**Autonomous parcel locker for sidewalks**

**Who and why**
- Courier depots need a driverless sidewalk delivery robot for the last kilometre. Staff load it; each recipient identifies themselves at the robot and takes out only their own parcel.

**Load and size**
- Eight locked compartments: four for parcels of 280 × 280 × 280 mm, four for 280 × 280 × 170 mm.
- Payload 100 kg; at most 225 kg empty.
- At most 1,750 mm long, 1,050 mm wide and 1,750 mm high, doors shut.

**Driving**
- 12 km/h on open lanes. From 6 km/h, stops within 1 m on dry, level paving.
- Laden: climbs 1:12 ramps and 25 mm kerb lips, and stays parked without power on a dry 1:6 slope.
- Turns round within a 4.5 m circle.
- At least 60 mm clear under the body at all times.
- Six-hour shift, half of it standing; depot chargers are 48 V.
- One person can push a dead robot aside.

**Street use**
- Rain, and −10 to 40 °C; electronics protected to IP54.
- Doors stay locked without power and resist an 800 N pull.
- Emergency stop and contact protection to PL d, ISO 13849-1.

**Must fit our navigation kit**
- One lidar, 118 mm across and 77 mm high: 1/4-20 screw, two 4 mm dowels 89 mm apart, clear view ahead.
- Two satellite antennas, 170 mm across, on 5/8-11 threads, at least 650 mm apart, open to the sky.

**Volume, cost and maker**
- 150 a year.
- Build cost below US$15,000, bought units included.
- We are a small vehicle builder. All tools for the exterior together may cost US$40,000; two fitters assemble each robot with hand tools.

# The design

**A tall locker on a small footprint**

I start at the mass limit: 225 kg plus 100 kg is 325 kg, or 3,188 N, about 800 N a wheel. Parcels come out at the sides. A locker set low between the wheels would be steadier, but 400 mm tyres would stand in front of its doors. So the locker goes above the wheels, its floor 736 mm up, with the electronics deck below it and the battery lowest of all. I assume a laden centre of mass 0.7 m up.

Each side has two rows of two doors. The lower openings are 319 × 330 mm and the upper ones 319 × 198 mm, with 328 mm of depth to the door's inner skin.

Skid steering would turn on the spot, but sliding four tyres sideways at a friction of 0.8 takes 0.8 × 3,188 N × 0.34 m = 867 N m. At a half track of 0.355 m that is 2,440 N of drive, far more than a kerb asks. I steer the front wheels instead. With a 680 mm wheelbase and 35 degrees on the inner wheel, the bumper's outer corner sweeps a radius of about 2.0 m.

**Kerbs, slopes and stopping**

A 1:12 ramp takes 265 N, and rolling about 48 N. Pushing the front axle up a 25 mm lip takes 1,594 N × 97/175 = 880 N. One motor with a differential would be cheaper, but a brake on it lets one wheel roll when the other loses grip. I use a motor, 20:1 planetary reducer and spring-applied brake for each rear wheel, all in line.

Each 750 W motor gives 45 N m at the wheel rated and 113 N m at peak after losses. The pair therefore pulls 450 N rated and 1,130 N peak at the tyres' 200 mm radius. The reducer is rated at 160 N m against 6 × 20 = 120 N m. The outer 6205 bearing carries 800 × 75.5/47 = 1,290 N, which is light work for it. At 4,000 rpm the robot does 15 km/h.

The brakes give 2 × 3.2 × 20/0.2 = 640 N. The 1:6 slope asks 524 N, and nose down the rear tyres still grip with about 830 N when dry. A keyed handle on the tail opens both brakes by Bowden cables.

A 100 W servo steers the front wheels through a rack. Turning a standing tyre takes about 0.8 × 800 N × 0.04 m = 26 N m. At full lock the levers are 68 and 100 mm, so the rack needs some 630 N; the servo gives 13 N m/16.5 mm = 790 N rated. Its peak is 1,940 N, and a kerb can put all of it on one wheel: at the 100 mm lever, 194 N m through the knuckle's folded web, 54 × 7.94 mm. Plain torsion gives about 190 MPa, above mild steel's shear yield of some 136 MPa. The web is short and held at both ends, which helps, but until a bench test clears it I limit the servo's current to 20 N m. That is 1,210 N at the rack, 121 N m at the knuckle and about 119 MPa. The wheel's load bends the web as well, so the two together must be worked out before release.

Every wheel has 30 mm of travel each way, on equal wishbones in front and boxed trailing arms behind. Springs of 60 and 110 N/mm give about 37 and 28 N/mm at the wheels. The tall body then leans about 3 degrees at 0.3 g, so I leave out an anti-roll bar. It tips at 0.355/0.7 = 0.5 g, and 12 km/h at full lock means nearly 0.9 g, so the computer makes speed and steering angle each limit the other to hold 0.3 g, which leaves 6.9 km/h at full lock. Pivots turn on hardened sleeves in bronze bushes behind V-rings, each clamped by one M10 bolt.

**Steel below, aluminium above**

The chassis is welded from S235 square tube, with 4.76 mm plates for the front suspension; concentrated loads meet there, and sawn tube needs only a jig. The locker is welded aluminium, 31.75 mm tube with 1.52 mm sheet. I estimate it at 40 kg with doors. In steel of two thirds the thickness it would gain about 35 kg and break the mass limit.

The exterior is seven large panels. Injection tools for pieces this size would not fit US$40,000, so I vacuum form 3 mm ASA. That asks for 3 degrees of draft, round edges and no undercuts, with holes drilled in jigs afterwards. ASA grows about 2.9 mm a metre in 35 K, so the skirts and roof slide under shoulder screws in 11 mm holes; a middle pair of 7.5 mm locates each skirt.

**Doors that face the street**

Each door is a folded pan stiffened by a second pan welded inside. It hangs on two spring hinges and shuts against foam. A solenoid hook latch rated at 1 kN stays locked without power, and its pivot lies so that a pull turns the hook further in. The hinges are riveted on, and the centre post's screws lie under the shut doors.

**Seeing, thinking and staying dry**

The lidar stands on the centre line in front, its top at 1,486 mm, below the antennas' seats at 1,516 mm. The antennas stand 750 mm apart on stalks; a 4.76 mm aluminium bridge under the roof spreads a knock on either, and how hard a one it stands is to be tested. The face's three cameras share one folded mast, so the face is built and aligned on the bench.

The deck's bay is closed by foam and split cable entries that let plugs through. A fan blows filtered air in, and it leaves through a filter in each hatch. Power cables run mostly along the right of the deck and signals mostly along the left. Motor leads hang in an S between arm and deck, so suspension travel only opens and closes its bends.

The 48 V, 40 Ah pack holds 1,920 Wh, or 320 W over six hours. Electronics draw about 240 W from it; rolling at 5 km/h adds about 95 W for half the time. That makes some 290 W.

A bought safety controller reads three stop buttons and both bumper edges. It switches the brakes and the wheel drives' contactors, while the computer stays on.

**Building and reaching things**

The frame is welded and coated first. Rear drives come complete from the bench, then front suspension and steering, the deck with its units, the locker, the face, latches and doors, roof, rear cover, wheels and lower panels. The battery goes in last, from below, and plugs itself in on guide pins. For that the robot must be jacked up at least 170 mm on its four pads, which is slow for a daily swap; I accept it because the robot charges through its tail. Under the bumper arms the pads would sit only 260 mm apart, and it could topple on a fitter, so they are welded under the bumper beams, 700 mm apart. A wheel's 800 N on a pad puts about 25 MPa into the beam and 60 MPa into the arm. With a skirt and hatch off, the deck units are reached from the side.

**Check against the brief**

- Compartments: met, at the openings above.
- Own parcel only: a code scanner and touch screen at the rear, and a latch for each door; the software isn't part of this model.
- Payload: to be tested; I allow 700 N on the floor and 300 N on the shelves.
- Mass: 200 kg estimated, about 212 kg with the larger pack; to be weighed.
- Size: met, 1,583 × 920 × 1,548 mm over bumpers and antennas.
- Speed: met, 15 km/h.
- Stopping: 1.67²/(2 × 1.97) = 0.7 m, plus 0.17 m for 0.1 s of delay; to be tested. Only the rear wheels brake, and on wet paving they may slide, so in rain it must drive slower, by as much as a wet test shows.
- Ramp: met, 313 N against 450 N rated. Lip: 880 N against 1,130 N peak, to be tested, above all in the wet.
- Parking: 524 N against 640 N; to be tested.
- Turning circle: met, 4.0 m.
- Ground clearance: 70 mm under the tray's screw heads at full bump, less what the tyres squash under that load; to be tested. If they take more than 10 mm, the bump stops must act sooner.
- Shift: 290 W against 320 W with a new, warm pack, but missed with a cold, aged one. With a fifth lost to each, which is to be tested, 205 W remains: for 290 W with a tenth in hand, the pack must grow to about 63 Ah, some 12 kg heavier. If no denser than now, it would stand 330 mm high between its rails and push its socket into the deck; a denser pack or another place for it has to be worked out.
- Pushing by hand: brakes open; force to be tested.
- Weather and IP54: to be tested. The heat in the deck's bay at 40 °C has yet to be worked out, and below freezing the pack must be warmed before it charges.
- Doors: locked without power, met. The 800 N pull is to be tested; the single skin round the striker is the weak spot, so its bending must be worked out first, with a doubler if it yields.
- PL d: the controller is rated for it; the whole chain is to be assessed. Two stop buttons at the rear would leave none in front, so a third sits on the left cheek of the face. An edge gives only 28 mm before its beam, so sensors must stop the robot first. The safety controller reads none of them, so contact protection misses PL d: rated outdoor scanners must guard both ends, at a cost, and their type, places, protective fields, mass and draw have to be worked out; the mass and shift above leave them out. Buttons and edges take five inputs, so the controller has eight, which leaves three for the scanners.
- Navigation kit: met, on its own threads and dowels, antennas 750 mm apart.
- Cost: not costed. Formed panels, sawn tube, folded sheet and bought drives serve it, but the two outdoor scanners may take a large part of the US$15,000 and must be priced first. So must the seven forming tools and their drilling jigs, against US$40,000.
- Two fitters with hand tools: to be shown on a first build.

The model that follows has neither the outdoor scanners nor the larger pack. Both hold up its release.

design.py (build123d, millimetres) builds the pieces and their assembly, and ends with product, the parts list, where each made piece names the folder of its shop programs. Part 1 of 5:

FILE: design.py
"""Sidewalk delivery robot: a parcel locker of eight compartments on a front-steered, rear-driven chassis.

It faces -y, its left is +x, and the origin lies on the floor midway between the axles.
"""

import math
from collections import defaultdict
from contextlib import contextmanager
from functools import cache

from build123d import *


# Wheels
WHEELBASE, TRACK = 680, 710
TYRE_D, TYRE_W, RIM_D = 400, 110, 254
AXLE_Y, AXLE_Z, WHEEL_X = WHEELBASE / 2, TYRE_D / 2, TRACK / 2
TRAVEL = 30  # suspension, each way

# Shells
SHELL, DRAFT, OVERRUN = 3, 3, 12  # formed wall, its draft, and how far the tool runs past the trim line
BODY_X, BODY_TOP, BEVEL_Z, BEVEL_ANGLE = 350, 1400, 1340, 31
LOCKER_FRONT, LOCKER_REAR, LOCKER_TOP = -485, 415, 1338
FASCIA_Y, FASCIA_Z, CHEEK_X, CHEEK_Y = -660, 479, 240, -590
FACE_W, FACE_Z0, FACE_Z1, FACE_R, FACE_DEPTH = 410, 486, 1176, 100, 10
FACE_Y, GLUE = FASCIA_Y + FACE_DEPTH, 0.08  # the glue line takes up the scatter of the formed wall
FRAME_BAR, FRAME_TOP_BAR, FRAME_GAP = 24, 12, 194
EYE_X, EYE_ZS, SIGNAL_EYE_Z, SIGNAL_WINDOW = 59, (1036, 941), 1082, (62, 28, 6)
FACE_PROBE = (178, 580)
STRIP_X, STRIP_W, STRIP_Z0, STRIP_Z1 = 308, 20, 607, 1165
SCOOP_X, SCOOP_Z = 274, 584
FRONT_STOP = (292, 1250)  # the front stop button's x and z, on the left cheek above the light strip
MAST_SCREWS, STUD_HEAD = [(s * 100, z) for z in (740, 1060) for s in (1, -1)], 20
NOSE_X, SILL_Z, NOSE_TOP, APRON_TOP = 349, 172, 476, 305
NOSE_BACK, NOSE_Y, APRON_Y, BONNET_Y = 580, 600, 695, 690
BONNET_X, BONNET_FLAT_X, BONNET_Z0, BONNET_Z1 = 333, 175, 338, 441
LAMP_X, LAMP_Z, LAMP_D = 277, 354, 78
SKIRT_IN, SKIRT_X, SKIRT_TOP, FENDER_X = 352, 383, 715, 411
ARCH_R, FENDER_R = 250, 324  # the arch clears a tyre at full lock and full bump
TAIL_Y, TAIL_WELL = 640, 16
COVER_Y, COVER_Z, POD_X = 630, 722, 262
POD_FOOT, POD_TIP, POD_HEAD = (COVER_Y - 10, 880), (705, 950), (COVER_Y - 10, 1310)
ROOF_TOP_IN = 50  # the roof's underside above the ceiling
ROOF_X, ROOF_FLAT_X = 347, 312
LIDAR_Y, LIDAR_Z, LIDAR_D, LIDAR_H, PLINTH_H, PLINTH_NECK = -570, 1409, 118, 77, 6, 63
ANTENNA_X, ANTENNA_Y, ANTENNA_Z, ANTENNA_D, STALK_TOP = 375, 360, 1516, 170, 1497
BUMPER_X, BUMPER_Y, BUMPER_DEEP, EDGE_DEEP, EDGE_H = 403, 700, 63.5, 28, 44
BUMPER_ARM_X, BUMPER_ARM_Z, BUMPER_ARM_Y, BUMPER_ARM_L = 130, 198, 520, 240
KERB_EYE_Z, HOOD_Z = 455, 504
VISOR_X, VISOR_ZS, VISOR_BRIM = 270, (1334, 1297, 1287), 58
REFLECTOR_AT, REFLECTOR_PATH, REFLECTOR_W = (580, 1000), [(-105, -45), (0, 0), (-60, 225)], 16
NUMBER_PLATE, NUMBER_PLATE_Z = (380, 110), 440
STALK_LEAD, ANTENNA_SOCKET = (361, 368, 1388), (52, 30)  # where a lead enters its stalk; the TNC socket's place behind the mount, and its length

# Stock
SKIN, LIGHT, MEDIUM, PLATE, STOUT, HEAVY, THICK = 1.52, 1.9, 3.04, 3.42, 4.76, 6.35, 9.53  # sheet and plate
RAIL, TUBE, RAIL_WALL, TUBE_WALL = 38.1, 31.75, 2.4, 3  # square tubes; the walls of steel and of aluminium ones
RIVET_NUTS = {4: (6, 10), 5: (7, 12), 6: (9, 14), 8: (11, 18)}  # thread: hole and length; they carry the screws in sheet and tube
BUSH_PRESS, SEAT_PRESS = 0.04, 0.02  # on the diameter: bushes r7 in H7, and N7 seats for bearings with C3 play

# Weather and heat
GASKET, GASKET_GAP, GASKET_W = 3, 2, 9  # foam between each end wall and its black shell: free, squeezed, and its width
FASCIA_RIM, COVER_RIM = LOCKER_FRONT - SKIN - GASKET_GAP, LOCKER_REAR + SKIN + GASKET_GAP
LID_X, LID_Y, LID_Z = 345, 600, SKIRT_TOP + 0.5  # the rear wall's foot is folded back as a lid over the deck
SLIDE_HOLE, LOCATING_HOLE, PANEL_HOLE = 11, 7.5, 7  # the long panels grow 2.9 mm a metre in 35 K, and slide under shoulder screws

# Chassis frame
SIDE_X, RAIL_TOP, FRAME_FRONT, FRAME_REAR = 340, 475, -557, 597
RAIL_X, RAIL_Z, RAIL_IN, RAIL_UNDER = SIDE_X - RAIL / 2, RAIL_TOP - RAIL / 2, SIDE_X - RAIL, RAIL_TOP - RAIL
LOW_Z, LOW_X = 107, 148  # underside of the battery rails, and their place
STRUT_Z, DOCK_Z, JACK_PAD = 290, 385, 50  # where the struts meet the bulkhead; underside of the bar between them
JACK_X = 350  # two jack pads lie under each bumper beam, wide enough apart that the raised robot stands safely
LOCKER_BOLTS = [(LOCKER_FRONT + LOCKER_REAR) / 2 + k * 395 for k in (-1, 0, 1)]
HATCH_RAIL_YS, HATCH_POST_Z = (-300, 300, 490), 660
SKIRT_FIXINGS, SKIRT_POST_Z, STANDOFF = (-538, -100, 100, 550), 560, 40
PANEL_FIX_X, APRON_FIX, APRON_FIX_Z, EDGE_LEAD_X = 270, 200, 234, 60
BEAM_Z = BUMPER_ARM_Z + (TUBE + RAIL) / 2
BEAM_BOLTS = (BUMPER_Y + 16, BUMPER_Y + 46)
SLEEVE_HOLE, SLEEVE_REACH = 18, 15  # passes the plug of a safety edge's lead; its split sleeve runs on through the apron

# Suspension
# At each pivot an M10 bolt clamps a hardened inner sleeve in its fork, and the bushes turn on that sleeve.
PIVOT_D, PIVOT_HOLE, LONG_GRIP, SHORT_GRIP, PIVOT_PLAY = 14, 10.5, 120, 50, 0.8
LONG_SPAN, SHORT_SPAN = LONG_GRIP - 2 * PLATE, SHORT_GRIP - 2 * PLATE
FRONT_GRIP, LONG_BOLT, SHORT_BOLT = LONG_SPAN + 2 * STOUT, 140, 65
INNER_TUBE, INNER_WALL, INNER_PLAY, V_RING = 14.287, 2, 0.03, 6
SLEEVE_D, BUSH_D, BUSH_L, BUSH_FLANGE = 25.4, 18, 14, 2  # ISO 2795 flanged bushes
LONG_SLEEVE, SHORT_SLEEVE = (span - 2 * BUSH_FLANGE - PIVOT_PLAY for span in (LONG_SPAN, SHORT_SPAN))
PIVOT_X, WISHBONE, WISHBONE_ZS = 85, 150, (150, 268)
UPRIGHT_X = PIVOT_X + WISHBONE
DAMPER_L, FRONT_EYE_Z, FRONT_LEAN, CLEVIS_EYE = 190, 305, math.radians(38), 20
FRONT_TOP_EYE = (UPRIGHT_X - DAMPER_L * math.sin(FRONT_LEAN), FRONT_EYE_Z + DAMPER_L * math.cos(FRONT_LEAN))
SWING_Y, HANGER_X, HANGER_Y, ARM_X = 100, 225, 66, 266
SWING = AXLE_Y - SWING_Y
ARM_BOX, ARM_BOX_WALL = 76.2, 3
REAR_DAMPER_X, REAR_EYE = 212, (245, AXLE_Z + RAIL / 2 + CLEVIS_EYE)
REAR_TOP_EYE = (REAR_EYE[0] + math.sqrt(DAMPER_L**2 - (RAIL_UNDER - CLEVIS_EYE - REAR_EYE[1]) ** 2), RAIL_UNDER - CLEVIS_EYE)
CROSS_YS = (FRAME_FRONT + RAIL / 2, -455, HANGER_Y + 26, REAR_TOP_EYE[0], FRAME_REAR - RAIL / 2)
WISHBONE_SWING, ARM_SWING = math.asin(TRAVEL / WISHBONE), math.asin(TRAVEL / SWING)

# Steering
KINGPIN_X, KINGPIN_D, KINGPIN_SPIGOT, KINGPIN_BUSH, THRUST_D, THRUST_H = 285, 15, 12, 21, 28, 9  # thrust bearing 51102
KNUCKLE_GAP, KNUCKLE_WEB, KNUCKLE_W, KNUCKLE_END = 66, 27, 54, 22
KNUCKLE_PLATE, KNUCKLE_BEND = 7.94, 10  # the web carries the steering torque from the arm to the stub axle
KNUCKLE_TOP = KNUCKLE_GAP / 2 + KNUCKLE_PLATE
STUB_HOLE, STUB_PLAY = 20, 0.2
KING_PLAY, O_RING_ROOM = 0.7, 2  # an O-ring 28 x 2.5 seals each end of the kingpin's tube
KING_TUBE = KNUCKLE_GAP - THRUST_H - KING_PLAY
STEER_ARM, STEER_SPLAY = 100, math.radians(25)
ROD_END_L, ROD_END_W, ROD_END_SPACER = 43, 14, 10  # ISO 12240-4, series K, M10
ROD_END_DROP = ROD_END_W / 2 + ROD_END_SPACER
RACK_D, RACK_BUSH, RACK_AHEAD, RACK_TRAVEL, RACK_BALL = 19.05, 22.225, 82, 47.5, 19.5
MODULE, PINION_TEETH, PINION_W, RACK_PITCH, RACK_GAPS = 1.5, 22, 18, 8, 25
PINION_R, PINION_BORE, PINION_KEYWAY, BACKLASH, RACK_PLAY, RACK_THREAD = MODULE * PINION_TEETH / 2, 14, 9.3, 0.08, 0.06, 17
HOUSING_X, HOUSING_Z, HOUSING_DEEP, HOUSING_BOLT = 112, 30, 36, (50, 20)
HOUSING_BACK, BOOT_SEAT = RACK_AHEAD - FRONT_GRIP / 2, (30, 10)  # the spigot for a bellows: diameter and length
RACK_HALF, RACK_Y, RACK_Z = HOUSING_X + RACK_TRAVEL + 0.5, -AXLE_Y - RACK_AHEAD, AXLE_Z + KNUCKLE_TOP - ROD_END_DROP
PINION_AHEAD, SERVO_PCD = RACK_PITCH + PINION_R, 70
ARM_TIP = Vector(KINGPIN_X + STEER_ARM * math.sin(STEER_SPLAY), -AXLE_Y - STEER_ARM * math.cos(STEER_SPLAY), RACK_Z)
RACK_TIP = Vector(RACK_HALF + RACK_BALL, RACK_Y, RACK_Z)
SOCKET_L, ROD_IN = 36, 15
TIE_ROD = (ARM_TIP - RACK_TIP).length - SOCKET_L - ROD_END_L + 2 * ROD_IN

# Hubs and drives; places along the axle are x
WHEEL_FACE, WHEEL_PCD, WHEEL_PILOT, HUB_D, RIM_DISC = 378, 100, 60, 124, 9  # 4 x M10 on PCD 100
CAP_Z, CAP_PCD, CAP_SHEET = 50, 214, 1.21
FRONT_BEARING, FRONT_BEARING_XS = (20, 47, 14, 28.6), (329, 374)  # 6204-2RS: bore, outside, width, inner ring
REAR_BEARING, REAR_BEARING_XS = (25, 52, 15, 33.6), (272, 319)  # 6205-2RS
FRONT_HUB_XS, DUST_CAP_X = (321, 394), 414.5
HOUSING_END, HUB_SEAT, HUB_END, SHAFT_END = 349, 351, 390, 218
REDUCER_L, REDUCER_PCD, RATIO, MOTOR_L, MOTOR_PCD, BRAKE_L, BRAKE_PCD, ENCODER_L = 104, 100, 20, 100, 90, 28, 64, 18
MOTOR_X = ARM_X - REDUCER_L
BRAKE_X = MOTOR_X - MOTOR_L
ENCODER_X = BRAKE_X - BRAKE_L

# Locker
POST_X, POST_IN = SIDE_X - TUBE / 2, SIDE_X - TUBE
MID_Y, LOCKER_L = (LOCKER_FRONT + LOCKER_REAR) / 2, LOCKER_REAR - LOCKER_FRONT
POST_W = 50.8  # a corner post, along the robot
POST_YS, END_YS = ((LOCKER_FRONT + size / 2, LOCKER_REAR - size / 2) for size in (POST_W, TUBE))
FLOOR_Z, SHELF_Z, SHELF_LIP, DIVIDER_Y, DIVIDER_LIP = 736, 1108, 40, 80, 50
RAIL_ZS = (FLOOR_Z - TUBE / 2, LOCKER_TOP - TUBE / 2)
BAY = LOCKER_L / 2 - DIVIDER_Y
ROOF_Z = LOCKER_TOP + SKIN
DOOR_X, DOOR_DEEP, DOOR_ROWS, DOOR_OPEN, POST_HALF = 349, 8, ((719, 1082), (1091, 1323)), 105, 45
HINGE_X, HINGE_IN, HINGE_SPREAD, HINGE_SCREW = 354.5, 32, 0.6, 15
HINGE_OUT = HINGE_X - DOOR_X
DOOR_W = LOCKER_L / 2 - HINGE_IN - 1 - POST_HALF
STRIKER_Y, LATCH_W, LATCH_LIFT = DOOR_W - 11, 34, 24
LATCH_FOOT = LOCKER_L / 2 - HINGE_IN - DIVIDER_Y + SKIN
PAWL_PIVOT, LATCH_SCREWS = (-52, -1), [(-54, 26), (-54, -26)]
SIDE_EYE_Z = 1275
TAB_Y, TAB_H, POST_GASKET, POST_GAP = 56, 20, 1.5, 1  # a post cover's screws lie under the shut doors
MAST_X, MAST_FOOT, MAST_Y, MAST_Z = 130, 26, FACE_Y + 4 + SHELL, FLOOR_Z - TUBE
MAST_FIX_X, MAST_FIX_ZS = MAST_X + MAST_FOOT - 12, (770, 1280)
SOCKET_D, SOCKET_H, SOCKET_SCREW, PLINTH_BORE, LIDAR_PLUG = 75, 48, 30, 50, 15.5  # the lidar's socket and its lead's way
RECEIVER_Z, ROOF_FIX, FLOOR_HOLE, PUCK_Y = 1230, (280, 325), 170, -380
LUG_XS, LUG_ZS, LUG_SCREW = (-225, -75, 75, 225), (810, 975, 1300), 28  # the screws round the rear cover's rim

# Fittings in the shells
SKIRT_PROBES, TAIL_PROBES, TAIL_PROBE_Z, COVER_PROBES = [(-30, 545), (560, 545)], (-250, 250), 380, (-170, 170)
TAIL_LAMP, WELL_Z, WELL_PITCH, FAN_D, FAN_STUD = (285, 600), 590, 130, 84, 41
CONSOLE_Z, STOP_X, CONSOLE_X, RELEASE_Z = 826, 225, 110, 345
SCREEN_ALONG, SCREEN_WINDOW, SCREEN_STUD = 165, (300, 216), (158, 100)
WELL_Y = TAIL_Y - TAIL_WELL
SMALL_BOSS, LARGE_BOSS = 22, 40  # panel holes: 22 mm to IEC 60947-5-1, and M40

# Equipment deck
DECK_X, DECK_FRONT, DECK_REAR, DECK_Z = 307, LOCKER_FRONT, TAIL_Y - 6, RAIL_TOP + MEDIUM
PLUG_XS, TRUNK_X, UNIT_EAR, FINGER = {1: 196, -1: 176}, 270, 3.5, 12  # FINGER: the room between two plugs
PLUGS = {"P": (22, 24), "S": (14, 14), "U": (10, 14)}  # sealed and keyed: power to 120 A, signals and up to 12 A, probes; diameter and length
BATTERY, BATTERY_BOLT = (256, 276, 228), (100, 110)
BATTERY_PLUG, DOCK_Y, DOCK_PIN, DOCK_SCREW, DOCK_PITCH = (90, 26, 20), 62, 60, 48, 24  # the pack's blind-mating plug, its guide pins, and the socket's leads
# name: side, y, size across, size along, height, plugs outward, plugs inward
DECK_UNITS = {
    "Steering driver": (-1, -375, 90, 100, 40, "SS", "SS"),
    "Converter 24 V": (-1, -245, 90, 100, 40, "SSSS", ""),
    "Converter 12 V": (-1, -122, 90, 90, 40, "SSS", ""),
    "Contactor unit": (-1, 3, 90, 100, 62, "PPS", ""),
    "Left driver": (-1, 180, 100, 110, 48, "PSS", "PS"),
    "Right driver": (-1, 320, 100, 110, 48, "PSS", "PS"),
    "Fuse box": (-1, 507, 110, 204, 80, "P" * 7 + "S" * 5, ""),
    "Computer": (1, -310, 200, 230, 80, "S" * 14, ""),
    "Router": (1, -120, 140, 90, 52, "S" * 5, ""),
    "Safety controller": (1, 365, 110, 140, 56, "S" * 9, "SS"),
    "Probe hub": (1, 535, 90, 144, 48, "S" + "U" * 10, ""),
}
BOX, BOX_WALL, BOX_Y, BOX_WAY_Z = (144, 336, 72), 3, 110, 56  # the sealed box of both boards; the height at which their leads leave it
BOARD_X, BOARD_Z = 142, DECK_Z + BOX_WALL + 8
BOARDS = {"Lock board": (20, 100, 130), "Controller board": (180, 110, 170)}  # y, size across, size along
SADDLE_YS, CROSSING_Y = {1: (-182, -60, 185, 280, 450), -1: (-310, -182, 118, 250, 390)}, -122
DECK_HOLES = {"Steering": (-36, -335), "Nose": (262, -340), "Battery": (0, -60), "Motor": (20, 260), "Brake": (10, 370), "Tail": (40, 526)}
DECK_HOLE_D, LEAD_HOLE, COAX, COVER_HOLE, ROOF_HOLE = 44, 12, 2.8, (230, 540), (80, ROOF_Z + 24)
# Split cable entries, which pass the plugs and seal on the cables: hole, circle of their ways, the cables' sizes
ENTRIES = {
    "Steering": (DECK_HOLE_D, 24, (4, 6)),
    "Nose": (DECK_HOLE_D, 24, (4, 4, 4, 3)),
    "Battery": (DECK_HOLE_D, 24, (9, 9, 4)),
    "Motor": (DECK_HOLE_D, 24, (4, 10, 4, 10)),
    "Brake": (DECK_HOLE_D, 24, (4, 4)),
    "Tail": (DECK_HOLE_D, 24, (4, 3, 4, 3)),
    "Cover": (DECK_HOLE_D, 24, (4, 4, 4, 4, 4, 4, 3, 3)),
    "Floor": (DECK_HOLE_D, 24, (4, 3.5, 3.5, 3.5, 3.5)),
    "Roof": (24, 12, (COAX,) * 4),
    "Hatch": (16, 0, (3,)),
}
OUTLET_AT, OUTLET_D, BAY_SEAL = (-220, 630), 85, 10  # the fan's air leaves through a filter in each hatch; foam closes the bay against the tail

TAN_DRAFT = math.tan(math.radians(DRAFT))
UP = (Align.CENTER, Align.CENTER, Align.MIN)
DOWN = (Align.CENTER, Align.CENTER, Align.MAX)


# ---------------------------------------------------------------- sketch helpers
def outline(corners, inset=0.0):
    """A face through the corners (u, v) or (u, v, radius), drawn `inset` inside them; a negative radius is a chamfer."""
    points, n = [Vector(c[0], c[1]) for c in corners], len(corners)
    hand = math.copysign(1, sum(a.cross(b).Z for a, b in zip(points, points[1:] + points[:1])))
    runs = []
    for i, corner in enumerate(corners):
        before, after = (points[i] - points[i - 1]).normalized(), (points[(i + 1) % n] - points[i]).normalized()
        turn = math.atan2(before.cross(after).Z, before.dot(after))
        left = Vector(-before.Y - after.Y, before.X + after.X).normalized()
        tip = points[i] + left * (hand * inset / math.cos(turn / 2))
        if len(corner) > 2 and corner[2] < 0:
            runs.append([tip + before * corner[2], tip - after * corner[2]])
            continue
        radius = corner[2] - inset * hand * math.copysign(1, turn) if len(corner) > 2 else 0
        reach, sag = radius * abs(math.tan(turn / 2)), radius * (1 / math.cos(turn / 2) - 1)
        runs.append([tip - before * reach, tip + left * math.copysign(sag, turn), tip + after * reach] if radius > 0 else [tip])
    edges = []
    for run, following in zip(runs, runs[1:] + runs[:1]):
        if len(run) == 3:
            edges.append(Edge.make_three_point_arc(*run))
        elif len(run) == 2:
            edges.append(Edge.make_line(*run))
        if (run[-1] - following[0]).length > 1e-6:
            edges.append(Edge.make_line(run[-1], following[0]))
    face = Face(Wire(edges))
    return face if face.normal_at().Z > 0 else -face


def both_sides(half):
    """The corners of an outline that is symmetric about u = 0, from those of one half."""
    return [*half, *[(-c[0], *c[1:]) for c in reversed(half)]]


def facing(origin, normal, x_dir=None):
    """A place whose z axis points along the normal."""
    normal = Vector(normal).normalized()
    x_dir = x_dir or (Vector(0, 1, 0) if abs(normal.X) > 0.999 else Vector(1, 0, 0) - normal * normal.X)
    return Location(Plane(origin, x_dir=x_dir, z_dir=normal))


def front_plane(y):
    """A sketch plane at this y, with u = x and v = z; its normal points forward."""
    return Plane.XZ.offset(-y)


def edges_of(face, but):
    """The edges of a face, less those that lie on the plane `but`."""
    return [e for e in face.edges() if abs(but.to_local_coords(e.center()).Z) > 0.5]


def folded(path, thickness, radius=None):
    """The section of a folded sheet: one of its faces follows the path, and the metal lies to the left."""
    points, radius = [Vector(*p) for p in path], radius or thickness
    ways = [(b - a).normalized() for a, b in zip(points, points[1:])]
    near, far = [], []
    for point, before, after in zip(points, [ways[0], *ways], [*ways, ways[-1]]):
        turn = math.atan2(before.cross(after).Z, before.dot(after))
        other = point + Vector(-before.Y - after.Y, before.X + after.X).normalized() * (thickness / math.cos(turn / 2))
        radii = [(), ()] if abs(turn) < 1e-6 else [(radius + thickness,), (radius,)][:: 1 if turn > 0 else -1]
        near.append((point.X, point.Y, *radii[0]))
        far.append((other.X, other.Y, *radii[1]))
    return outline(near + far[::-1])


def tube_section(width, height, wall):
    with BuildSketch() as section:
        RectangleRounded(width, height, wall + 0.5)
        RectangleRounded(width - 2 * wall, height - 2 * wall, 0.5, mode=Mode.SUBTRACT)
    return section.sketch


def half_section(corners):
    """The section of a round piece, from corners (radius, z), to be revolved about z."""
    return Plane.XZ * outline(corners)


def circle_of(pcd, count, start=45):
    return [(pcd / 2 * math.cos(a), pcd / 2 * math.sin(a)) for a in (math.radians(start + 360 * k / count) for k in range(count))]


def corners_of(x, y):
    return [(x, y), (-x, y), (-x, -y), (x, -y)]


def tip_length(diameter):
    """The length of a 118 degree drill's point."""
    return diameter / 2 / math.tan(math.radians(59))


def tapped_hole(size, depth, pitch):
    """The cutter of a blind thread along -z: the thread at its major diameter, and the core hole below it."""
    core, drilled = size - pitch, depth + 2 * pitch
    return Solid.revolve(half_section([(0, 0), (size / 2, 0), (size / 2, -depth), (core / 2, -depth), (core / 2, -drilled), (0, -drilled - tip_length(core))]), 360, Axis.Z)


# ---------------------------------------------------------------- shells
# Each *_body(wall) is the outer form at wall = 0 and the forming tool at wall = SHELL.
CORNER_X = BODY_X + (CHEEK_Y - LOCKER_FRONT) * TAN_DRAFT
CHEEK_WAY = Vector(CORNER_X - CHEEK_X, CHEEK_Y - FASCIA_Y).normalized()
CHEEK_NORMAL = Vector(CHEEK_WAY.Y, -CHEEK_WAY.X)
FLANK_WAY = Vector(BONNET_X - BONNET_FLAT_X, BONNET_Y - NOSE_Y - 12).normalized()
POD_WAY = Vector(0, POD_HEAD[0] - POD_TIP[0], POD_HEAD[1] - POD_TIP[1]).normalized()
FASCIA_FOOT, COVER_FOOT = (FASCIA_Z - 3, 18), (COVER_Z - 2, 12)  # the height and the radius of their lower corners


def on_cheek(side, x, z):
    """A place on the fascia's cheek; z points out and y up."""
    y = FASCIA_Y + (x - CHEEK_X) * CHEEK_WAY.Y / CHEEK_WAY.X
    return facing((side * x, y, z), (side * CHEEK_NORMAL.X, CHEEK_NORMAL.Y, 0))


def on_flank(side, x, z):
    """A place on the lamp face of the nose."""
    y = -BONNET_Y + (x - BONNET_FLAT_X) * FLANK_WAY.Y / FLANK_WAY.X
    return facing((side * x, y, z), (side * FLANK_WAY.Y, -FLANK_WAY.X, 0))


def on_pod(x, along):
    """A place on the sloping face of the rear cover, `along` up from its tip."""
    return facing(Vector(x, *POD_TIP) + POD_WAY * along, (0, POD_WAY.Z, -POD_WAY.Y), (-1, 0, 0))


def sharp_edges(shape, where):
    """The edges whose middle passes `where` and at which two faces meet at an angle."""
    found = []
    for edge in (e for e in shape.edges() if where(e @ 0.5)):
        faces = [f for f in shape.faces() if any(edge.is_same(e) for e in f.edges())]
        if len(faces) == 2 and faces[0].normal_at(edge @ 0.5).get_angle(faces[1].normal_at(edge @ 0.5)) > 4:
            found.append(edge)
    return found


def end_cap(plan, rim_y, way, bottom, foot_radius, wall, recess=None, spread=0):
    """An end of the black body: upright walls on this plan, a bevelled top, drafted along y from its rim, where it is opened by `spread` at top and foot."""
    lean = math.radians(BEVEL_ANGLE)
    crease = BEVEL_Z - wall * math.tan(lean / 2)
    back, far = rim_y - way * OVERRUN, rim_y + way * 300
    with BuildPart() as cap:
        with BuildSketch(Plane.XY.offset(bottom - 10)):
            add(outline(plan, wall))
        extrude(amount=crease - bottom + 10)
        loft([Pos(0, 0, crease) * outline(plan, wall), Pos(0, 0, BODY_TOP + 3) * outline(plan, wall + (BODY_TOP + 3 - crease) * math.tan(lean))], ruled=True)
        fillet(sharp_edges(cap.part, lambda p: abs(p.Z - crease) < 0.1 and (p.Y - back) * way > 0), 16 - wall)
        if recess:
            add(recess, mode=Mode.SUBTRACT)
            fillet(sharp_edges(cap.part, lambda p: abs(p.Y - FASCIA_Y - wall) < 0.1 and p.Z > bottom), 20 - wall)
            fillet(sharp_edges(cap.part, lambda p: abs(p.Y - FACE_Y - wall) < 0.1 and p.Z > bottom), 2 + wall)
        with BuildSketch(Plane.YZ):
            add(outline([(back - way * wall, bottom - spread), (far, bottom + 312 * TAN_DRAFT), (far, BODY_TOP + 3 - 312 * TAN_DRAFT), (back - way * wall, BODY_TOP + 3 + spread)], wall))
        extrude(amount=BODY_X + 50, both=True, mode=Mode.INTERSECT)
        lids = cap.faces().filter_by(lambda f: abs(f.normal_at().Z) > 0.99).sort_by(Axis.Z)
        top, foot = edges_of(lids[-1], front_plane(back)), edges_of(lids[0], front_plane(back))
        fillet(top, 7 - wall)
        fillet([e for e in cap.edges() if any(e.is_same(f) for f in foot)], foot_radius - wall)
    return cap.part


def cap_rim(foot, inset):
    """The outline of an end cap at its rim, drawn `inset` inside it."""
    (bottom, radius), fall = foot, (OVERRUN + SKIN) * TAN_DRAFT
    top = BODY_TOP + 3 - fall
    return outline(both_sides([(BODY_X, bottom + fall, radius), (BODY_X, BEVEL_Z, 16), (BODY_X - (top - BEVEL_Z) * math.tan(math.radians(BEVEL_ANGLE)), top, 7)]), inset)


@cache
def fascia_body(wall):
    flare = wall * math.tan(math.radians(22.5))
    plan = both_sides([(BODY_X + 100 * TAN_DRAFT, LOCKER_FRONT + 100), (CORNER_X, CHEEK_Y, 48), (CHEEK_X, FASCIA_Y, 70)])
    with BuildPart() as recess:  # for the face; it runs out at the foot
        with BuildSketch(front_plane(FACE_Y + wall)):
            add(outline(both_sides([(FACE_W / 2, FASCIA_Z - 40), (FACE_W / 2, FACE_Z1, FACE_R)]), -1 - flare))
        extrude(amount=FACE_DEPTH + 2, taper=-45)
    with BuildPart() as body:
        add(end_cap(plan, LOCKER_FRONT - 2, -1, *FASCIA_FOOT, wall, recess.part))
        with Locations(*[facing((x, FACE_Y + 4 + wall, z), (0, -1, 0)) for x, z in MAST_SCREWS]):  # wells for the studs' heads
            Cone(STUD_HEAD / 2 + 0.5 + flare, STUD_HEAD / 2 + 6.5 + flare, 6, align=UP, mode=Mode.SUBTRACT)
        fillet(sharp_edges(body.part, lambda p: abs(p.Y - FACE_Y - wall) < 0.1), 9 - wall)
        with Locations(*[on_cheek(side, SCOOP_X + 8, SCOOP_Z) * Pos(0, 0, 84) * Rot(0, 90, 0) for side in (1, -1)]):  # the scoops under the light slots
            Sphere(90 + wall, mode=Mode.SUBTRACT)
        fillet(sharp_edges(body.part, lambda p: abs(p.Z - SCOOP_Z) < 40 and abs(abs(p.X) - SCOOP_X) < 45), 20 - wall)
    return body.part


@cache
def cover_body(wall):
    plan = both_sides([(BODY_X + 100 * TAN_DRAFT, LOCKER_REAR - 100), (BODY_X - (COVER_Y - LOCKER_REAR) * TAN_DRAFT, COVER_Y, 48)])
    with BuildPart() as pod:
        with BuildSketch(Plane.YZ):
            add(outline([(COVER_Y - 30, POD_FOOT[1]), POD_FOOT, (*POD_TIP, 24), POD_HEAD, (COVER_Y - 30, POD_HEAD[1])], wall))
        extrude(amount=POD_X + 20, both=True)
        with BuildSketch(Plane.XY.offset(COVER_Z)):
            add(outline(both_sides([(POD_X + 6, COVER_Y - 40), (POD_X - 18, COVER_Y + 100)]), wall))
        extrude(amount=BODY_TOP, mode=Mode.INTERSECT)
        fillet([e for e in pod.edges() if abs(e.center().X) > POD_X / 2 and e.center().Y > COVER_Y], 10 - wall)
    with BuildPart() as body:
        add(end_cap(plan, LOCKER_REAR + 2, 1, *COVER_FOOT, wall, spread=wall * TAN_DRAFT))
        add(pod.part)
        fillet(sharp_edges(body.part, lambda p: abs(p.Y - COVER_Y + wall) < 0.1), 3 + wall)
    return body.part


def stepped_panel(profile, way, wall, radius=6, inner_x=None):
    """A red end panel: this side profile between two drafted sides, with round edges."""
    back = way * (NOSE_BACK - OVERRUN)
    sides = [(NOSE_X + 40 * TAN_DRAFT, way * (NOSE_BACK - 40)), (NOSE_X - 140 * TAN_DRAFT, way * (NOSE_BACK + 140))]
    plan = both_sides(sides) if inner_x is None else [*[(x - 2, y) for x, y in sides], (inner_x + 140 * TAN_DRAFT, sides[1][1]), (inner_x - 40 * TAN_DRAFT, sides[0][1])]
    with BuildPart() as panel:
        with BuildSketch(Plane.YZ):
            add(outline([(back - way * wall, profile[0][1]), *[(way * c[0], *c[1:]) for c in profile[1:-1]], (back - way * wall, profile[-1][1])], wall))
        extrude(amount=BODY_X + 50, both=True)
        with BuildSketch():
            add(outline(plan, wall))
        extrude(amount=BODY_TOP, mode=Mode.INTERSECT)
        fillet([e for f in panel.faces() if abs(f.normal_at().X) > 0.99 for e in edges_of(f, front_plane(back))], radius - wall)
    return panel.part


def apron_profile(face_y, top, radius=9):
    return [(0, SILL_Z - 6), (APRON_Y, SILL_Z + 1, radius), (APRON_Y, APRON_TOP - 3, radius), (face_y, APRON_TOP + 2, radius - 6), (face_y, top - 2, radius), (0, top)]


@cache
def nose_body(wall):
    with BuildPart() as bonnet:
        with BuildSketch(Plane.XY.offset(APRON_TOP - 20)):
            add(outline(both_sides([(BONNET_X, -NOSE_Y + 12), (BONNET_X, -NOSE_Y - 12, 12), (BONNET_FLAT_X, -BONNET_Y, 220)]), wall))
        extrude(amount=200)
        with BuildSketch(Plane.YZ):
            add(outline([(-NOSE_Y + 20, 250), (-BONNET_Y - 12, 250), (-BONNET_Y - 12, BONNET_Z0 - 18), (-NOSE_Y - 48, BONNET_Z1 - 40, 260), (-NOSE_Y + 20, BONNET_Z1 + 14)], wall))
        extrude(amount=BODY_X, both=True, mode=Mode.INTERSECT)
        fillet(sharp_edges(bonnet.part, lambda p: p.Z > APRON_TOP and p.Y < -NOSE_Y + 8 and abs(p.X) < BONNET_X + 1), 9 - wall)
    rim = [(0, APRON_TOP - 30), (NOSE_Y + 54, APRON_TOP - 25, 9), (NOSE_Y + 42, APRON_TOP + 35, 200), (NOSE_Y - 12, NOSE_TOP - 26, 9), (0, NOSE_TOP - 24)]
    margin = stepped_panel(rim, -1, wall, inner_x=BONNET_X - 8)
    with BuildPart() as body:
        add(stepped_panel(apron_profile(NOSE_Y, NOSE_TOP), -1, wall))
        add(bonnet.part)
        add([margin, margin.mirror(Plane.YZ)])
    return body.part


@cache
def tail_body(wall):
    flare = wall * math.tan(math.radians(22.5))
    with BuildPart() as body:
        add(stepped_panel(apron_profile(TAIL_Y, SKIRT_TOP, 12), 1, wall, 10))
        with BuildSketch(front_plane(TAIL_Y - TAIL_WELL - wall)):  # the well for the switch, the socket and the fan
            with Locations((0, WELL_Z)):
                RectangleRounded(400 + 2 * flare, 140 + 2 * flare, 20 + flare)
        extrude(amount=-TAIL_WELL - 2, taper=-45, mode=Mode.SUBTRACT)
        fillet(sharp_edges(body.part, lambda p: abs(p.Y - TAIL_Y + wall) < 0.1), 14 - wall)
        fillet(sharp_edges(body.part, lambda p: abs(p.Y - WELL_Y + wall) < 0.1), 3 + wall)
    return body.part


@cache
def skirt_body(wall):
    """The left skirt."""
    base = SKIRT_IN - OVERRUN
    base_plane = Plane.YZ.offset(base)
    side = [(-630, SILL_Z, 20), (-630, 300, 100), (-590, 470, 200), (-552, SKIRT_TOP + 1, 45), (TAIL_Y - 6, SKIRT_TOP + 1, 45), (TAIL_Y - 6, SILL_Z, 20)]
    with BuildPart() as panel:
        loft([base_plane * outline(side, wall), base_plane.offset(50) * outline(side, wall + 50 * TAN_DRAFT)], ruled=True)
        with BuildSketch(Plane.XZ):
            add(outline([(300, 100), (SKIRT_X, 100), (SKIRT_X, 605, 600), (SKIRT_X - 12, SKIRT_TOP + 40), (300, SKIRT_TOP + 40)], wall))
        extrude(amount=800, both=True, mode=Mode.INTERSECT)
        fillet([e for e in panel.edges() if min((e @ 0).X, (e @ 1).X) > base + 20 and not (abs(e.center().Y) < 100 and 500 < e.center().Z < 680)], 12 - wall)
    with BuildPart() as fender:
        with BuildSketch(Plane.XY.rotated((-90, 0, 0))):
            add(outline([(base - wall, ARCH_R), (FENDER_X, ARCH_R + 4, 12), (FENDER_X, ARCH_R + 29, 32), (SKIRT_X - 8, FENDER_R - 2, 60), (base - wall, FENDER_R + 2)], wall))
        revolve(axis=Axis.X)
        with BuildSketch(Plane.XZ):
            add(outline([(300, SILL_Z - AXLE_Z - 4.5), (466, SILL_Z - AXLE_Z + 4.5), (466, 400), (300, 400)], wall))
        extrude(amount=400, both=True, mode=Mode.INTERSECT)
        fillet([e for f in fender.faces() if f.geom_type == GeomType.PLANE and f.normal_at().Z < -0.99 for e in edges_of(f, base_plane)], 8 - wall)
    with BuildPart() as body:
        add(panel.part)
        with Locations(*[facing((base, y, AXLE_Z), (1, 0, 0)) for y in (-AXLE_Y, AXLE_Y)]):
            Cylinder(ARCH_R + 30, 200, mode=Mode.SUBTRACT)
        with Locations(*[(0, y, AXLE_Z) for y in (-AXLE_Y, AXLE_Y)]):
            add(fender.part)
    return body.part


@cache
def roof_body(wall):
    base, top = ROOF_Z - OVERRUN, ROOF_Z + ROOF_TOP_IN + SHELL
    with BuildPart() as body:
        with BuildSketch(Plane.XZ):
            add(outline(both_sides([(ROOF_X + 1, base - wall), (ROOF_X, ROOF_Z + 6, 12), (ROOF_FLAT_X, top, 14)]), wall))
        extrude(amount=600, both=True)
        with BuildSketch(Plane.YZ):
            add(outline([(LOCKER_FRONT + 1, base - 20), (LOCKER_REAR - 1, base - 20), (LOCKER_REAR - 6.5, top + 20), (LOCKER_FRONT + 6.5, top + 20)], wall))  # a gutter stays before each end wall
        extrude(amount=400, both=True, mode=Mode.INTERSECT)
        fillet([e for f in body.faces() if abs(f.normal_at().Y) > 0.99 for e in edges_of(f, Plane.XY.offset(base))], 10 - wall)
    return body.part


def formed(body, rim):
    """The shell that is left of this form on the far side of the trim plane."""
    with BuildPart() as shell:
        add(body(0))
        add(body(SHELL), mode=Mode.SUBTRACT)
        split(bisect_by=rim)
    return shell.part


def on_bevel(side, y, along):
    """A place on the roof's bevel, `along` up from its lower crease; y of the place points up the slope."""
    foot, head = Vector(ROOF_X, y, ROOF_Z + 6), Vector(ROOF_FLAT_X, y, ROOF_Z + ROOF_TOP_IN + SHELL)
    way = (head - foot).normalized()
    at = foot + way * along
    return facing((side * at.X, y, at.Z), (side * way.Z, 0, -way.X), (0, side, 0))


def on_front(x, y, z):
    return facing((x, y, z), (0, -1, 0))


def on_rear(x, y, z):
    return facing((x, y, z), (0, 1, 0), (-1, 0, 0))


def on_side(side, x, y, z):
    """A place whose z points out of this side and whose y points up."""
    return facing((side * x, y, z), (side, 0, 0), (0, side, 0))


def on_top(x, y):
    """A place on the drafted top of the fascia or of the rear cover."""
    way, back = (1, LOCKER_REAR + 2 - OVERRUN) if y > 0 else (-1, LOCKER_FRONT - 2 + OVERRUN)
    return facing((x, y, BODY_TOP + 3 - abs(y - back) * TAN_DRAFT), (0, way * TAN_DRAFT, 1))


def on_cover_side(side, y, z):
    """A place on the drafted side of the rear cover; y of the place points up."""
    return facing((side * (BODY_X - (y - LOCKER_REAR) * TAN_DRAFT), y, z), (side, TAN_DRAFT, 0), (-TAN_DRAFT, side, 0))


def bore(places, diameter, depth=SHELL):
    """Cutters for holes through a wall whose outer face the places lie on."""
    return [place * Solid.make_cylinder(diameter / 2, depth + 2, Plane.XY.offset(-depth - 1)) for place in places]


EYES = [(s * EYE_X, z) for z in EYE_ZS for s in (1, -1)]
FACE_PROBES = [(s * FACE_PROBE[0], FACE_PROBE[1]) for s in (1, -1)]
STALK_SCREW, STALK_FOOT, BEVEL_MID, NECK_HOLE = 24, 8, 29, PLINTH_NECK + 5
LUG_Y = LOCKER_REAR + SKIN + LUG_SCREW
RIM_SCREWS = [on_top(x, LUG_Y) for x in LUG_XS] + [on_cover_side(side, LUG_Y, z) for side in (1, -1) for z in LUG_ZS]


@cache
def make_fascia():
    with BuildPart() as fascia:
        add(formed(fascia_body, front_plane(FASCIA_RIM)))
        with BuildSketch(front_plane(FASCIA_Y)):
            with Locations(*EYES):
                Circle(13)
            with Locations(*FACE_PROBES):
                Circle(12)
            with Locations(*MAST_SCREWS):
                Circle(2.5)
            with Locations((0, SIGNAL_EYE_Z)):
                RectangleRounded(*SIGNAL_WINDOW)
            with Locations(*[(s * STRIP_X, (STRIP_Z0 + STRIP_Z1) / 2) for s in (1, -1)]):
                RectangleRounded(STRIP_W, STRIP_Z1 - STRIP_Z0, 5)
        extrude(amount=-70, mode=Mode.SUBTRACT)
        add(bore([on_top(0, LIDAR_Y)], NECK_HOLE), mode=Mode.SUBTRACT)
        add(bore([on_cheek(1, *FRONT_STOP)], SMALL_BOSS + 0.5), mode=Mode.SUBTRACT)
    return fascia.part


@cache
def make_rear_cover():
    with BuildPart() as cover:
        add(formed(cover_body, -front_plane(COVER_RIM)))
        add(bore(RIM_SCREWS, PANEL_HOLE), mode=Mode.SUBTRACT)
        add(bore([on_rear(x, COVER_Y, CONSOLE_Z) for x in COVER_PROBES], SMALL_BOSS), mode=Mode.SUBTRACT)
        add(bore([on_rear(x, COVER_Y, CONSOLE_Z) for x in (-STOP_X, 0, STOP_X)], SMALL_BOSS + 0.5), mode=Mode.SUBTRACT)
        add(bore([on_rear(x, COVER_Y, CONSOLE_Z) for x in (-CONSOLE_X, CONSOLE_X)], LARGE_BOSS + 0.5), mode=Mode.SUBTRACT)
        add(bore([on_pod(0, SCREEN_ALONG) * Pos(x, y) for x, y in corners_of(*SCREEN_STUD)], 5), mode=Mode.SUBTRACT)
        with BuildSketch(Plane(on_pod(0, SCREEN_ALONG))):
            RectangleRounded(*SCREEN_WINDOW, 8)
        extrude(amount=5, both=True, mode=Mode.SUBTRACT)
        add(bore([facing((*COVER_HOLE, COVER_Z), (0, TAN_DRAFT, -1))], 48, 14), mode=Mode.SUBTRACT)  # cable way
    return cover.part


@cache
def make_visor():
    """Black acrylic over the screen; y = 0 is bonded to the rear cover."""
    head, knee, brim = VISOR_ZS
    with BuildPart() as visor:
        with BuildSketch(Plane.YZ):
            add(folded([(0, head), (0, knee), (VISOR_BRIM, brim)], SHELL, 8 * SHELL))
        extrude(amount=VISOR_X, both=True)
        fillet(visor.edges().filter_by(lambda e: abs(e.length - SHELL) < 0.01 and e.center().Y > VISOR_BRIM - 1), 20)
    return visor.part


@cache
def make_reflector():
    """Red acrylic, bonded to a side of the rear cover; x runs rearward."""
    with BuildPart() as reflector:
        with BuildSketch() as shape:
            add(folded(REFLECTOR_PATH, REFLECTOR_W, 3))
            fillet([v for v in shape.vertices() if Vector(v).length > 80], 3)
        extrude(amount=SHELL / 2, both=True)
    return reflector.part


@cache
def make_number_plate():
    with BuildPart() as plate:
        with BuildSketch():
            RectangleRounded(*NUMBER_PLATE, 8)
        extrude(amount=SKIN)
    return plate.part


@cache
def make_camera_hood():
    """The small peak over the kerb camera; z = 0 is bonded to the face panel."""
    with BuildPart() as hood:
        with BuildSketch():
            add(outline(both_sides([(36, -12, 2), (28, 12, 8)])))
        with BuildSketch(Plane.XY.offset(12)):
            add(outline(both_sides([(30, -12, 2), (25, 2, 6)])))
        loft()
    return hood.part


NOTCH_DEEP = 16


def notch_sketch(way):
    """The notches for the two bumper arms, which run out at the foot of an apron."""
    with BuildSketch(front_plane(way * APRON_Y), mode=Mode.PRIVATE) as notches:
        with Locations(*[(s * BUMPER_ARM_X, BUMPER_ARM_Z - TUBE / 2) for s in (1, -1)]):
            RectangleRounded(TUBE + 6, 2 * TUBE + 6, 5)
    return notches.sketch


@cache
def make_nose():
    with BuildPart() as nose:
        add(formed(nose_body, front_plane(-NOSE_BACK)))
        add(bore([on_flank(s, LAMP_X, LAMP_Z) for s in (1, -1)], LARGE_BOSS + 0.5), mode=Mode.SUBTRACT)
        add(bore([on_front(s * PANEL_FIX_X, -NOSE_Y, RAIL_Z) for s in (1, -1)], PANEL_HOLE), mode=Mode.SUBTRACT)
        add(bore([on_front(s * APRON_FIX, -APRON_Y, APRON_FIX_Z) for s in (1, -1)], PANEL_HOLE), mode=Mode.SUBTRACT)
        add(bore([on_front(0, -NOSE_Y, KERB_EYE_Z)], 12.5), mode=Mode.SUBTRACT)
        add(bore([on_front(EDGE_LEAD_X, -APRON_Y, BEAM_Z)], SLEEVE_HOLE), mode=Mode.SUBTRACT)
        extrude(notch_sketch(-1), amount=NOTCH_DEEP, both=True, mode=Mode.SUBTRACT)
    return nose.part


@cache
def make_tail():
    well = TAIL_Y - TAIL_WELL
    with BuildPart() as tail:
        add(formed(tail_body, -front_plane(NOSE_BACK)))
        add(bore([on_rear(s * TAIL_LAMP[0], TAIL_Y, TAIL_LAMP[1]) for s in (1, -1)] + [on_rear(0, well, WELL_Z)], LARGE_BOSS + 0.5), mode=Mode.SUBTRACT)
        add(bore([on_rear(-WELL_PITCH, well, WELL_Z), on_rear(0, TAIL_Y, RELEASE_Z)], SMALL_BOSS + 0.5), mode=Mode.SUBTRACT)
        add(bore([on_rear(WELL_PITCH, well, WELL_Z)], FAN_D + 1), mode=Mode.SUBTRACT)
        add(bore([on_rear(WELL_PITCH, well, WELL_Z) * Pos(x, y) for x, y in corners_of(FAN_STUD, FAN_STUD)[::2]], 5), mode=Mode.SUBTRACT)
        add(bore([on_rear(x, TAIL_Y, TAIL_PROBE_Z) for x in TAIL_PROBES], SMALL_BOSS), mode=Mode.SUBTRACT)
        add(bore([on_rear(s * PANEL_FIX_X, TAIL_Y, RAIL_Z) for s in (1, -1)], PANEL_HOLE), mode=Mode.SUBTRACT)
        add(bore([on_rear(s * APRON_FIX, APRON_Y, APRON_FIX_Z) for s in (1, -1)], PANEL_HOLE), mode=Mode.SUBTRACT)
        add(bore([on_rear(-EDGE_LEAD_X, APRON_Y, BEAM_Z)], SLEEVE_HOLE), mode=Mode.SUBTRACT)
        extrude(notch_sketch(1), amount=NOTCH_DEEP, both=True, mode=Mode.SUBTRACT)
    return tail.part


SKIRT_SCREWS = [(y, RAIL_Z) for y in SKIRT_FIXINGS] + [(y, SKIRT_POST_Z) for y in POST_YS]


@cache
def make_left_skirt():
    with BuildPart() as skirt:
        add(formed(skirt_body, Plane.YZ.offset(SKIRT_IN)))
        for y, z in SKIRT_SCREWS:  # the middle pair locates it
            add(bore([on_side(1, SKIRT_X, y, z)], LOCATING_HOLE if y in SKIRT_FIXINGS[1:3] else SLIDE_HOLE), mode=Mode.SUBTRACT)
        add(bore([on_side(1, SKIRT_X, y, z) for y, z in SKIRT_PROBES], SMALL_BOSS), mode=Mode.SUBTRACT)
    return skirt.part


@cache
def make_right_skirt():
    with BuildPart() as skirt:
        add(mirror(make_left_skirt(), about=Plane.YZ, mode=Mode.PRIVATE))
    return skirt.part


ROOF_SCREWS = [(x, MID_Y + y) for x, y in corners_of(*ROOF_FIX)]


@cache
def make_roof():
    with BuildPart() as roof:
        add(formed(roof_body, Plane.XY.offset(ROOF_Z + 0.3)))
        add(bore([Pos(x, y, ROOF_Z + ROOF_TOP_IN + SHELL) for x, y in ROOF_SCREWS], SLIDE_HOLE), mode=Mode.SUBTRACT)
        for side in (1, -1):
            seat = on_bevel(side, ANTENNA_Y - 8, BEVEL_MID)
            add(bore([seat], LEAD_HOLE + 3) + bore([seat * Pos(u, 0) for u in (-STALK_SCREW, STALK_SCREW)], 4.5), mode=Mode.SUBTRACT)
        with Locations(on_front(ROOF_HOLE[0], LOCKER_FRONT + 5, ROOF_HOLE[1])):  # way for the antenna leads
            Cylinder(10, 12, mode=Mode.SUBTRACT)
    return roof.part


# ---------------------------------------------------------------- face, stalks, lidar mount
def frame_opening(shrink=0.0):
    """What the white frame leaves open: the face, and the gap at its foot, less the two lobes that hold the probes."""
    half, radius = FACE_W / 2 - FRAME_BAR, FACE_R - FRAME_BAR
    gap = [(FRAME_GAP / 2, FACE_Z0 + 6 if shrink else FACE_Z0 - 5), (FRAME_GAP / 2, FACE_Z0 + FRAME_BAR)]
    with BuildSketch() as opening:
        add(outline(both_sides([*gap, (half, FACE_Z0 + FRAME_BAR, radius), (half, FACE_Z1 - FRAME_TOP_BAR, radius + 14)]), shrink))
        with Locations(*FACE_PROBES):
            Circle(19 + shrink, mode=Mode.SUBTRACT)
    return opening.sketch


@cache
def make_face_frame():
    """Opal acrylic; z = 0 is its back, and y is the height above the floor."""
    with BuildPart() as frame:
        with BuildSketch():
            add(outline(both_sides([(FACE_W / 2, FACE_Z0, FACE_R), (FACE_W / 2, FACE_Z1, FACE_R)]), 0.5))
            add(frame_opening(), mode=Mode.SUBTRACT)
            with Locations(*FACE_PROBES):
                Circle(SMALL_BOSS / 2, mode=Mode.SUBTRACT)
        extrude(amount=FACE_DEPTH)
    return frame.part


@cache
def make_face_panel():
    """Black acrylic, whose top is bent forward as a brow."""
    brow_z, brow_angle, brow_r = SIGNAL_EYE_Z + 28, 7, 30
    allowance = math.radians(brow_angle) * (brow_r + SHELL / 2)
    hinge = Axis((0, brow_z, SHELL + brow_r), (1, 0, 0))
    with BuildPart() as brow:
        with BuildSketch():
            with Locations((0, -allowance)):
                add(frame_opening(0.5))
            split(bisect_by=Plane.XZ.offset(-brow_z), keep=Keep.BOTTOM)
        extrude(amount=SHELL)
    with BuildPart() as panel:
        with BuildSketch():
            add(frame_opening(0.5))
            split(bisect_by=Plane.XZ.offset(-brow_z), keep=Keep.TOP)
            with Locations(*EYES):
                Circle(17.1, mode=Mode.SUBTRACT)
            with Locations((0, SIGNAL_EYE_Z)):
                RectangleRounded(*SIGNAL_WINDOW, mode=Mode.SUBTRACT)
        extrude(amount=SHELL)
        revolve(brow.faces().sort_by(Axis.Y)[0], hinge, brow_angle)
        add(brow.part.rotate(hinge, brow_angle))
    return panel.part


@cache
def make_bezel():
    """The ring round a camera's lens; z = 0 lies on the face panel."""
    with BuildPart() as bezel:
        revolve(half_section([(13, -2.8), (17, -2.8, -0.4), (17, 0), (28, 0), (28, 4, -1.5), (17, 4), (13, 0)]), Axis.Z)
    return bezel.part


# Sections of a stalk: z, x, y, size across, size along
STALK_ROWS = [(ROOF_Z, 314, 350, 66, 100), (ROOF_Z + 45, 328, 352, 54, 90), (ROOF_Z + 90, 348, 355, 42, 62), (STALK_TOP - 24, 368, 359, 34, 38), (STALK_TOP, ANTENNA_X - 1, ANTENNA_Y, 30, 32)]

def stalk(side):
    """An antenna's stalk, in place on the roof's bevel: hollow, with a socket for the stud and a boss where the lead goes in."""
    seat = on_bevel(side, ANTENNA_Y - 8, BEVEL_MID)
    top = Vector(side * ANTENNA_X, ANTENNA_Y, STALK_TOP)
    with BuildPart() as room:
        for z, x, y, across, along in STALK_ROWS:
            with BuildSketch(Plane.XY.offset(z)), Locations((side * x, y)):
                RectangleRounded(across - 5, along - 5, across * 0.42 - 2.5)
        loft()
        split(bisect_by=Plane(seat).offset(STALK_FOOT), keep=Keep.TOP)
        split(bisect_by=Plane.XY.offset(STALK_TOP - 22), keep=Keep.BOTTOM)
    with BuildPart() as part:
        for z, x, y, across, along in STALK_ROWS:
            with BuildSketch(Plane.XY.offset(z)), Locations((side * x, y)):
                RectangleRounded(across, along, across * 0.42)
        loft()
        with Locations(on_side(side, *STALK_LEAD)):
            Cylinder(LEAD_HOLE / 2 + 3, 14, align=DOWN)
        add(roof_body(0), mode=Mode.SUBTRACT)
        split(bisect_by=Plane.XY.offset(ROOF_Z + 7), keep=Keep.TOP)
        add(room.part, mode=Mode.SUBTRACT)
        with Locations(on_side(side, *STALK_LEAD)):
            Hole(LEAD_HOLE / 2, 16)
        with Locations(top):
            Cylinder(7.05, 19, align=DOWN, mode=Mode.SUBTRACT)
            Cylinder(5, 27, align=DOWN, mode=Mode.SUBTRACT)
        with Locations(seat):
            Cylinder(6, 2 * STALK_FOOT + 1, mode=Mode.SUBTRACT)
        with Locations(*[seat * Pos(u, 0) for u in (-STALK_SCREW, STALK_SCREW)]):  # for heat-set inserts
            Cylinder(2.5, 2 * STALK_FOOT + 1, mode=Mode.SUBTRACT)
    return part.part


@cache
def make_left_stalk():
    return stalk(1)


@cache
def make_right_stalk():
    with BuildPart() as part:
        add(mirror(make_left_stalk(), about=Plane.YZ, mode=Mode.PRIVATE))
    return part.part


BRIDGE, BRIDGE_Z = STOUT, ROOF_Z + ROOF_TOP_IN - 0.5


@cache
def make_antenna_bridge():
    """Lies under the roof, in place, and takes a knock on either stalk."""
    foot, head = ((on_bevel(1, 0, along) * Pos(0, 0, -SHELL)).position for along in (10, BEVEL_MID))
    knee = foot + (head - foot) * ((BRIDGE_Z - foot.Z) / (head.Z - foot.Z))
    seats = [on_bevel(side, ANTENNA_Y - 8, BEVEL_MID) * Pos(0, 0, -SHELL) for side in (1, -1)]
    with BuildPart() as bridge:
        with BuildSketch(front_plane(ANTENNA_Y - 8)):
            add(folded(both_sides([(foot.X, foot.Z), (knee.X, knee.Z)]), BRIDGE, 8))
        extrude(amount=40, both=True)
        add(bore(seats, LEAD_HOLE, BRIDGE) + bore([seat * Pos(u, 0) for seat in seats for u in (-STALK_SCREW, STALK_SCREW)], 5, BRIDGE), mode=Mode.SUBTRACT)
    return bridge.part


@cache
def make_antenna_stud():
    """Carries the antenna on a 5/8-11 survey thread; z = 0 is the stalk's top."""
    neck = ANTENNA_Z - STALK_TOP
    with BuildPart() as stud:
        revolve(half_section([(0, -18), (7, -18, -0.5), (7, 0), (11, 0, -0.5), (11, neck, -0.5), (6.4, neck), (6.4, neck + 4), (7.9375, neck + 4), (7.9375, neck + 16, -1.4), (0, neck + 16)]), Axis.Z)
    return stud.part


@cache
def make_plinth():
    """The lidar's seat (1/4-20 screw, two dowels), on a hollow neck; z = 0 is its top."""
    length = LIDAR_Z - LOCKER_TOP
    with BuildPart() as plinth:
        revolve(half_section([(3.3, 0), (LIDAR_D / 2, 0, -0.5), (LIDAR_D / 2, -PLINTH_H, -0.5), (PLINTH_NECK / 2 - 0.12, -PLINTH_H), (PLINTH_NECK / 2 - 0.12, -length, -1), (PLINTH_BORE / 2, -length), (PLINTH_BORE / 2, -PLINTH_H), (3.3, -PLINTH_H)]), Axis.Z)
        with Locations((LIDAR_PLUG, 0)):  # clears the lidar's M12 socket and its plug
            Hole(9, PLINTH_H + 1)
        with Locations((0, 44.5), (0, -44.5)):
            Hole(2)
        add(bore([on_rear(0, PLINTH_NECK / 2, SOCKET_SCREW - length)], 6, 7), mode=Mode.SUBTRACT)
    return plinth.part


@cache
def make_lidar_socket():
    with BuildPart() as socket:
        revolve(half_section([(PLINTH_NECK / 2, 0), (SOCKET_D / 2, 0, -0.5), (SOCKET_D / 2, SOCKET_H, -0.5), (PLINTH_NECK / 2, SOCKET_H, -1)]), Axis.Z)
        add(bore([on_rear(0, SOCKET_D / 2, SOCKET_SCREW)], 6.6, 7), mode=Mode.SUBTRACT)
    return socket.part


@cache
def make_lidar_shelf():
    half = MAST_X - LIGHT
    with BuildPart() as shelf:
        with BuildSketch(Plane.XZ):
            add(folded([(half, -30), (half, 0), (-half, 0), (-half, -30)], LIGHT))
        extrude(amount=50, both=True)
        Hole(PLINTH_BORE / 2)
    return shelf.part


MAST_DEEP = LOCKER_FRONT - SKIN - MAST_Y
CAMERA_SCREWS = [(s * 30, z) for z in EYE_ZS for s in (1, -1)] + [(s * 42, SIGNAL_EYE_Z) for s in (1, -1)] + [(s * 52, RECEIVER_Z) for s in (1, -1)]


@cache
def make_mast():
    """The hat section that carries the cameras, the receiver, the lidar and the fascia; y = 0 is its face."""
    foot = MAST_X + MAST_FOOT
    with BuildPart() as mast:
        with BuildSketch(Plane.XY.offset(MAST_Z)):
            add(folded([(-foot, MAST_DEEP - LIGHT), (-MAST_X, MAST_DEEP - LIGHT), (-MAST_X, 0), (MAST_X, 0), (MAST_X, MAST_DEEP - LIGHT), (foot, MAST_DEEP - LIGHT)], LIGHT))
        extrude(amount=LOCKER_TOP - MAST_Z)
        with BuildSketch(Plane.XZ):
            with Locations(*EYES):
                Circle(13)
            with Locations(*MAST_SCREWS, *CAMERA_SCREWS):
                Circle(2.25)
            with Locations((0, SIGNAL_EYE_Z)):
                RectangleRounded(*SIGNAL_WINDOW)
            with Locations((0, 815)):
                RectangleRounded(160, 150, 20)
        extrude(amount=-LIGHT, mode=Mode.SUBTRACT)
        add(bore([on_front(s * MAST_FIX_X, MAST_DEEP - LIGHT, z) for z in MAST_FIX_ZS for s in (1, -1)], RIVET_NUTS[5][0]), mode=Mode.SUBTRACT)
        with BuildSketch(Plane.YZ), Locations(*[(MAST_DEEP / 2, z) for z in (820, 1000, 1180)]):
            RectangleRounded(90, 140, 20)
        extrude(amount=MAST_X, both=True, mode=Mode.SUBTRACT)
    return mast.part


LUG_SEAT = facing((0, LUG_SCREW, 0), (1, TAN_DRAFT, 0), (0, 0, 1))


@cache
def make_cover_lug():
    """Welded to the rear wall, at y = 0; it steps over the gasket to the inside of the cover's rim, and x points out."""
    with BuildPart() as lug:
        with BuildSketch():
            add(folded([(-42, 0), (-17, 0), *[((LUG_SCREW - y) * TAN_DRAFT, y) for y in (13, 42)]], MEDIUM, 4))
        extrude(amount=15, both=True)
        add(bore([LUG_SEAT], RIVET_NUTS[5][0], MEDIUM), mode=Mode.SUBTRACT)
    return lug.part


# ---------------------------------------------------------------- chassis frame
FRAME_MID = (FRAME_FRONT + FRAME_REAR) / 2
LOW_RAIL_Y0, LOW_RAIL_Y1 = -AXLE_Y + FRONT_GRIP / 2, HANGER_Y - TUBE
LOW_MID = (LOW_RAIL_Y0 + LOW_RAIL_Y1) / 2
TRAY_SCREW_Y = 100


@cache
def make_left_side_rail():
    with BuildPart() as rail:
        extrude(Plane.XZ * tube_section(RAIL, RAIL, RAIL_WALL), amount=(FRAME_REAR - FRAME_FRONT) / 2, both=True)
        add(bore([Pos(0, y - FRAME_MID, RAIL / 2) for y in LOCKER_BOLTS], 9), mode=Mode.SUBTRACT)
        add(bore([facing((0, y - FRAME_MID, -RAIL / 2), (0, 0, -1)) for y in LOCKER_BOLTS], 15), mode=Mode.SUBTRACT)  # the screws' heads pass here
        add(bore([on_side(1, RAIL / 2, y - FRAME_MID, 0) for y in SKIRT_FIXINGS + HATCH_RAIL_YS], RIVET_NUTS[5][0]), mode=Mode.SUBTRACT)
    return rail.part


@cache
def make_right_side_rail():
    with BuildPart() as rail:
        add(mirror(make_left_side_rail(), about=Plane.YZ, mode=Mode.PRIVATE))
    return rail.part


@cache
def make_cross_tube():
    with BuildPart() as tube:
        extrude(Plane.YZ * tube_section(RAIL, RAIL, RAIL_WALL), amount=RAIL_IN, both=True)
        add(bore([Pos(s * (PANEL_FIX_X - 35), 0, RAIL / 2) for s in (1, -1)], RIVET_NUTS[5][0]), mode=Mode.SUBTRACT)
        add(bore([on_front(s * PANEL_FIX_X, -RAIL / 2, 0) for s in (1, -1)], RIVET_NUTS[5][0]), mode=Mode.SUBTRACT)
    return tube.part
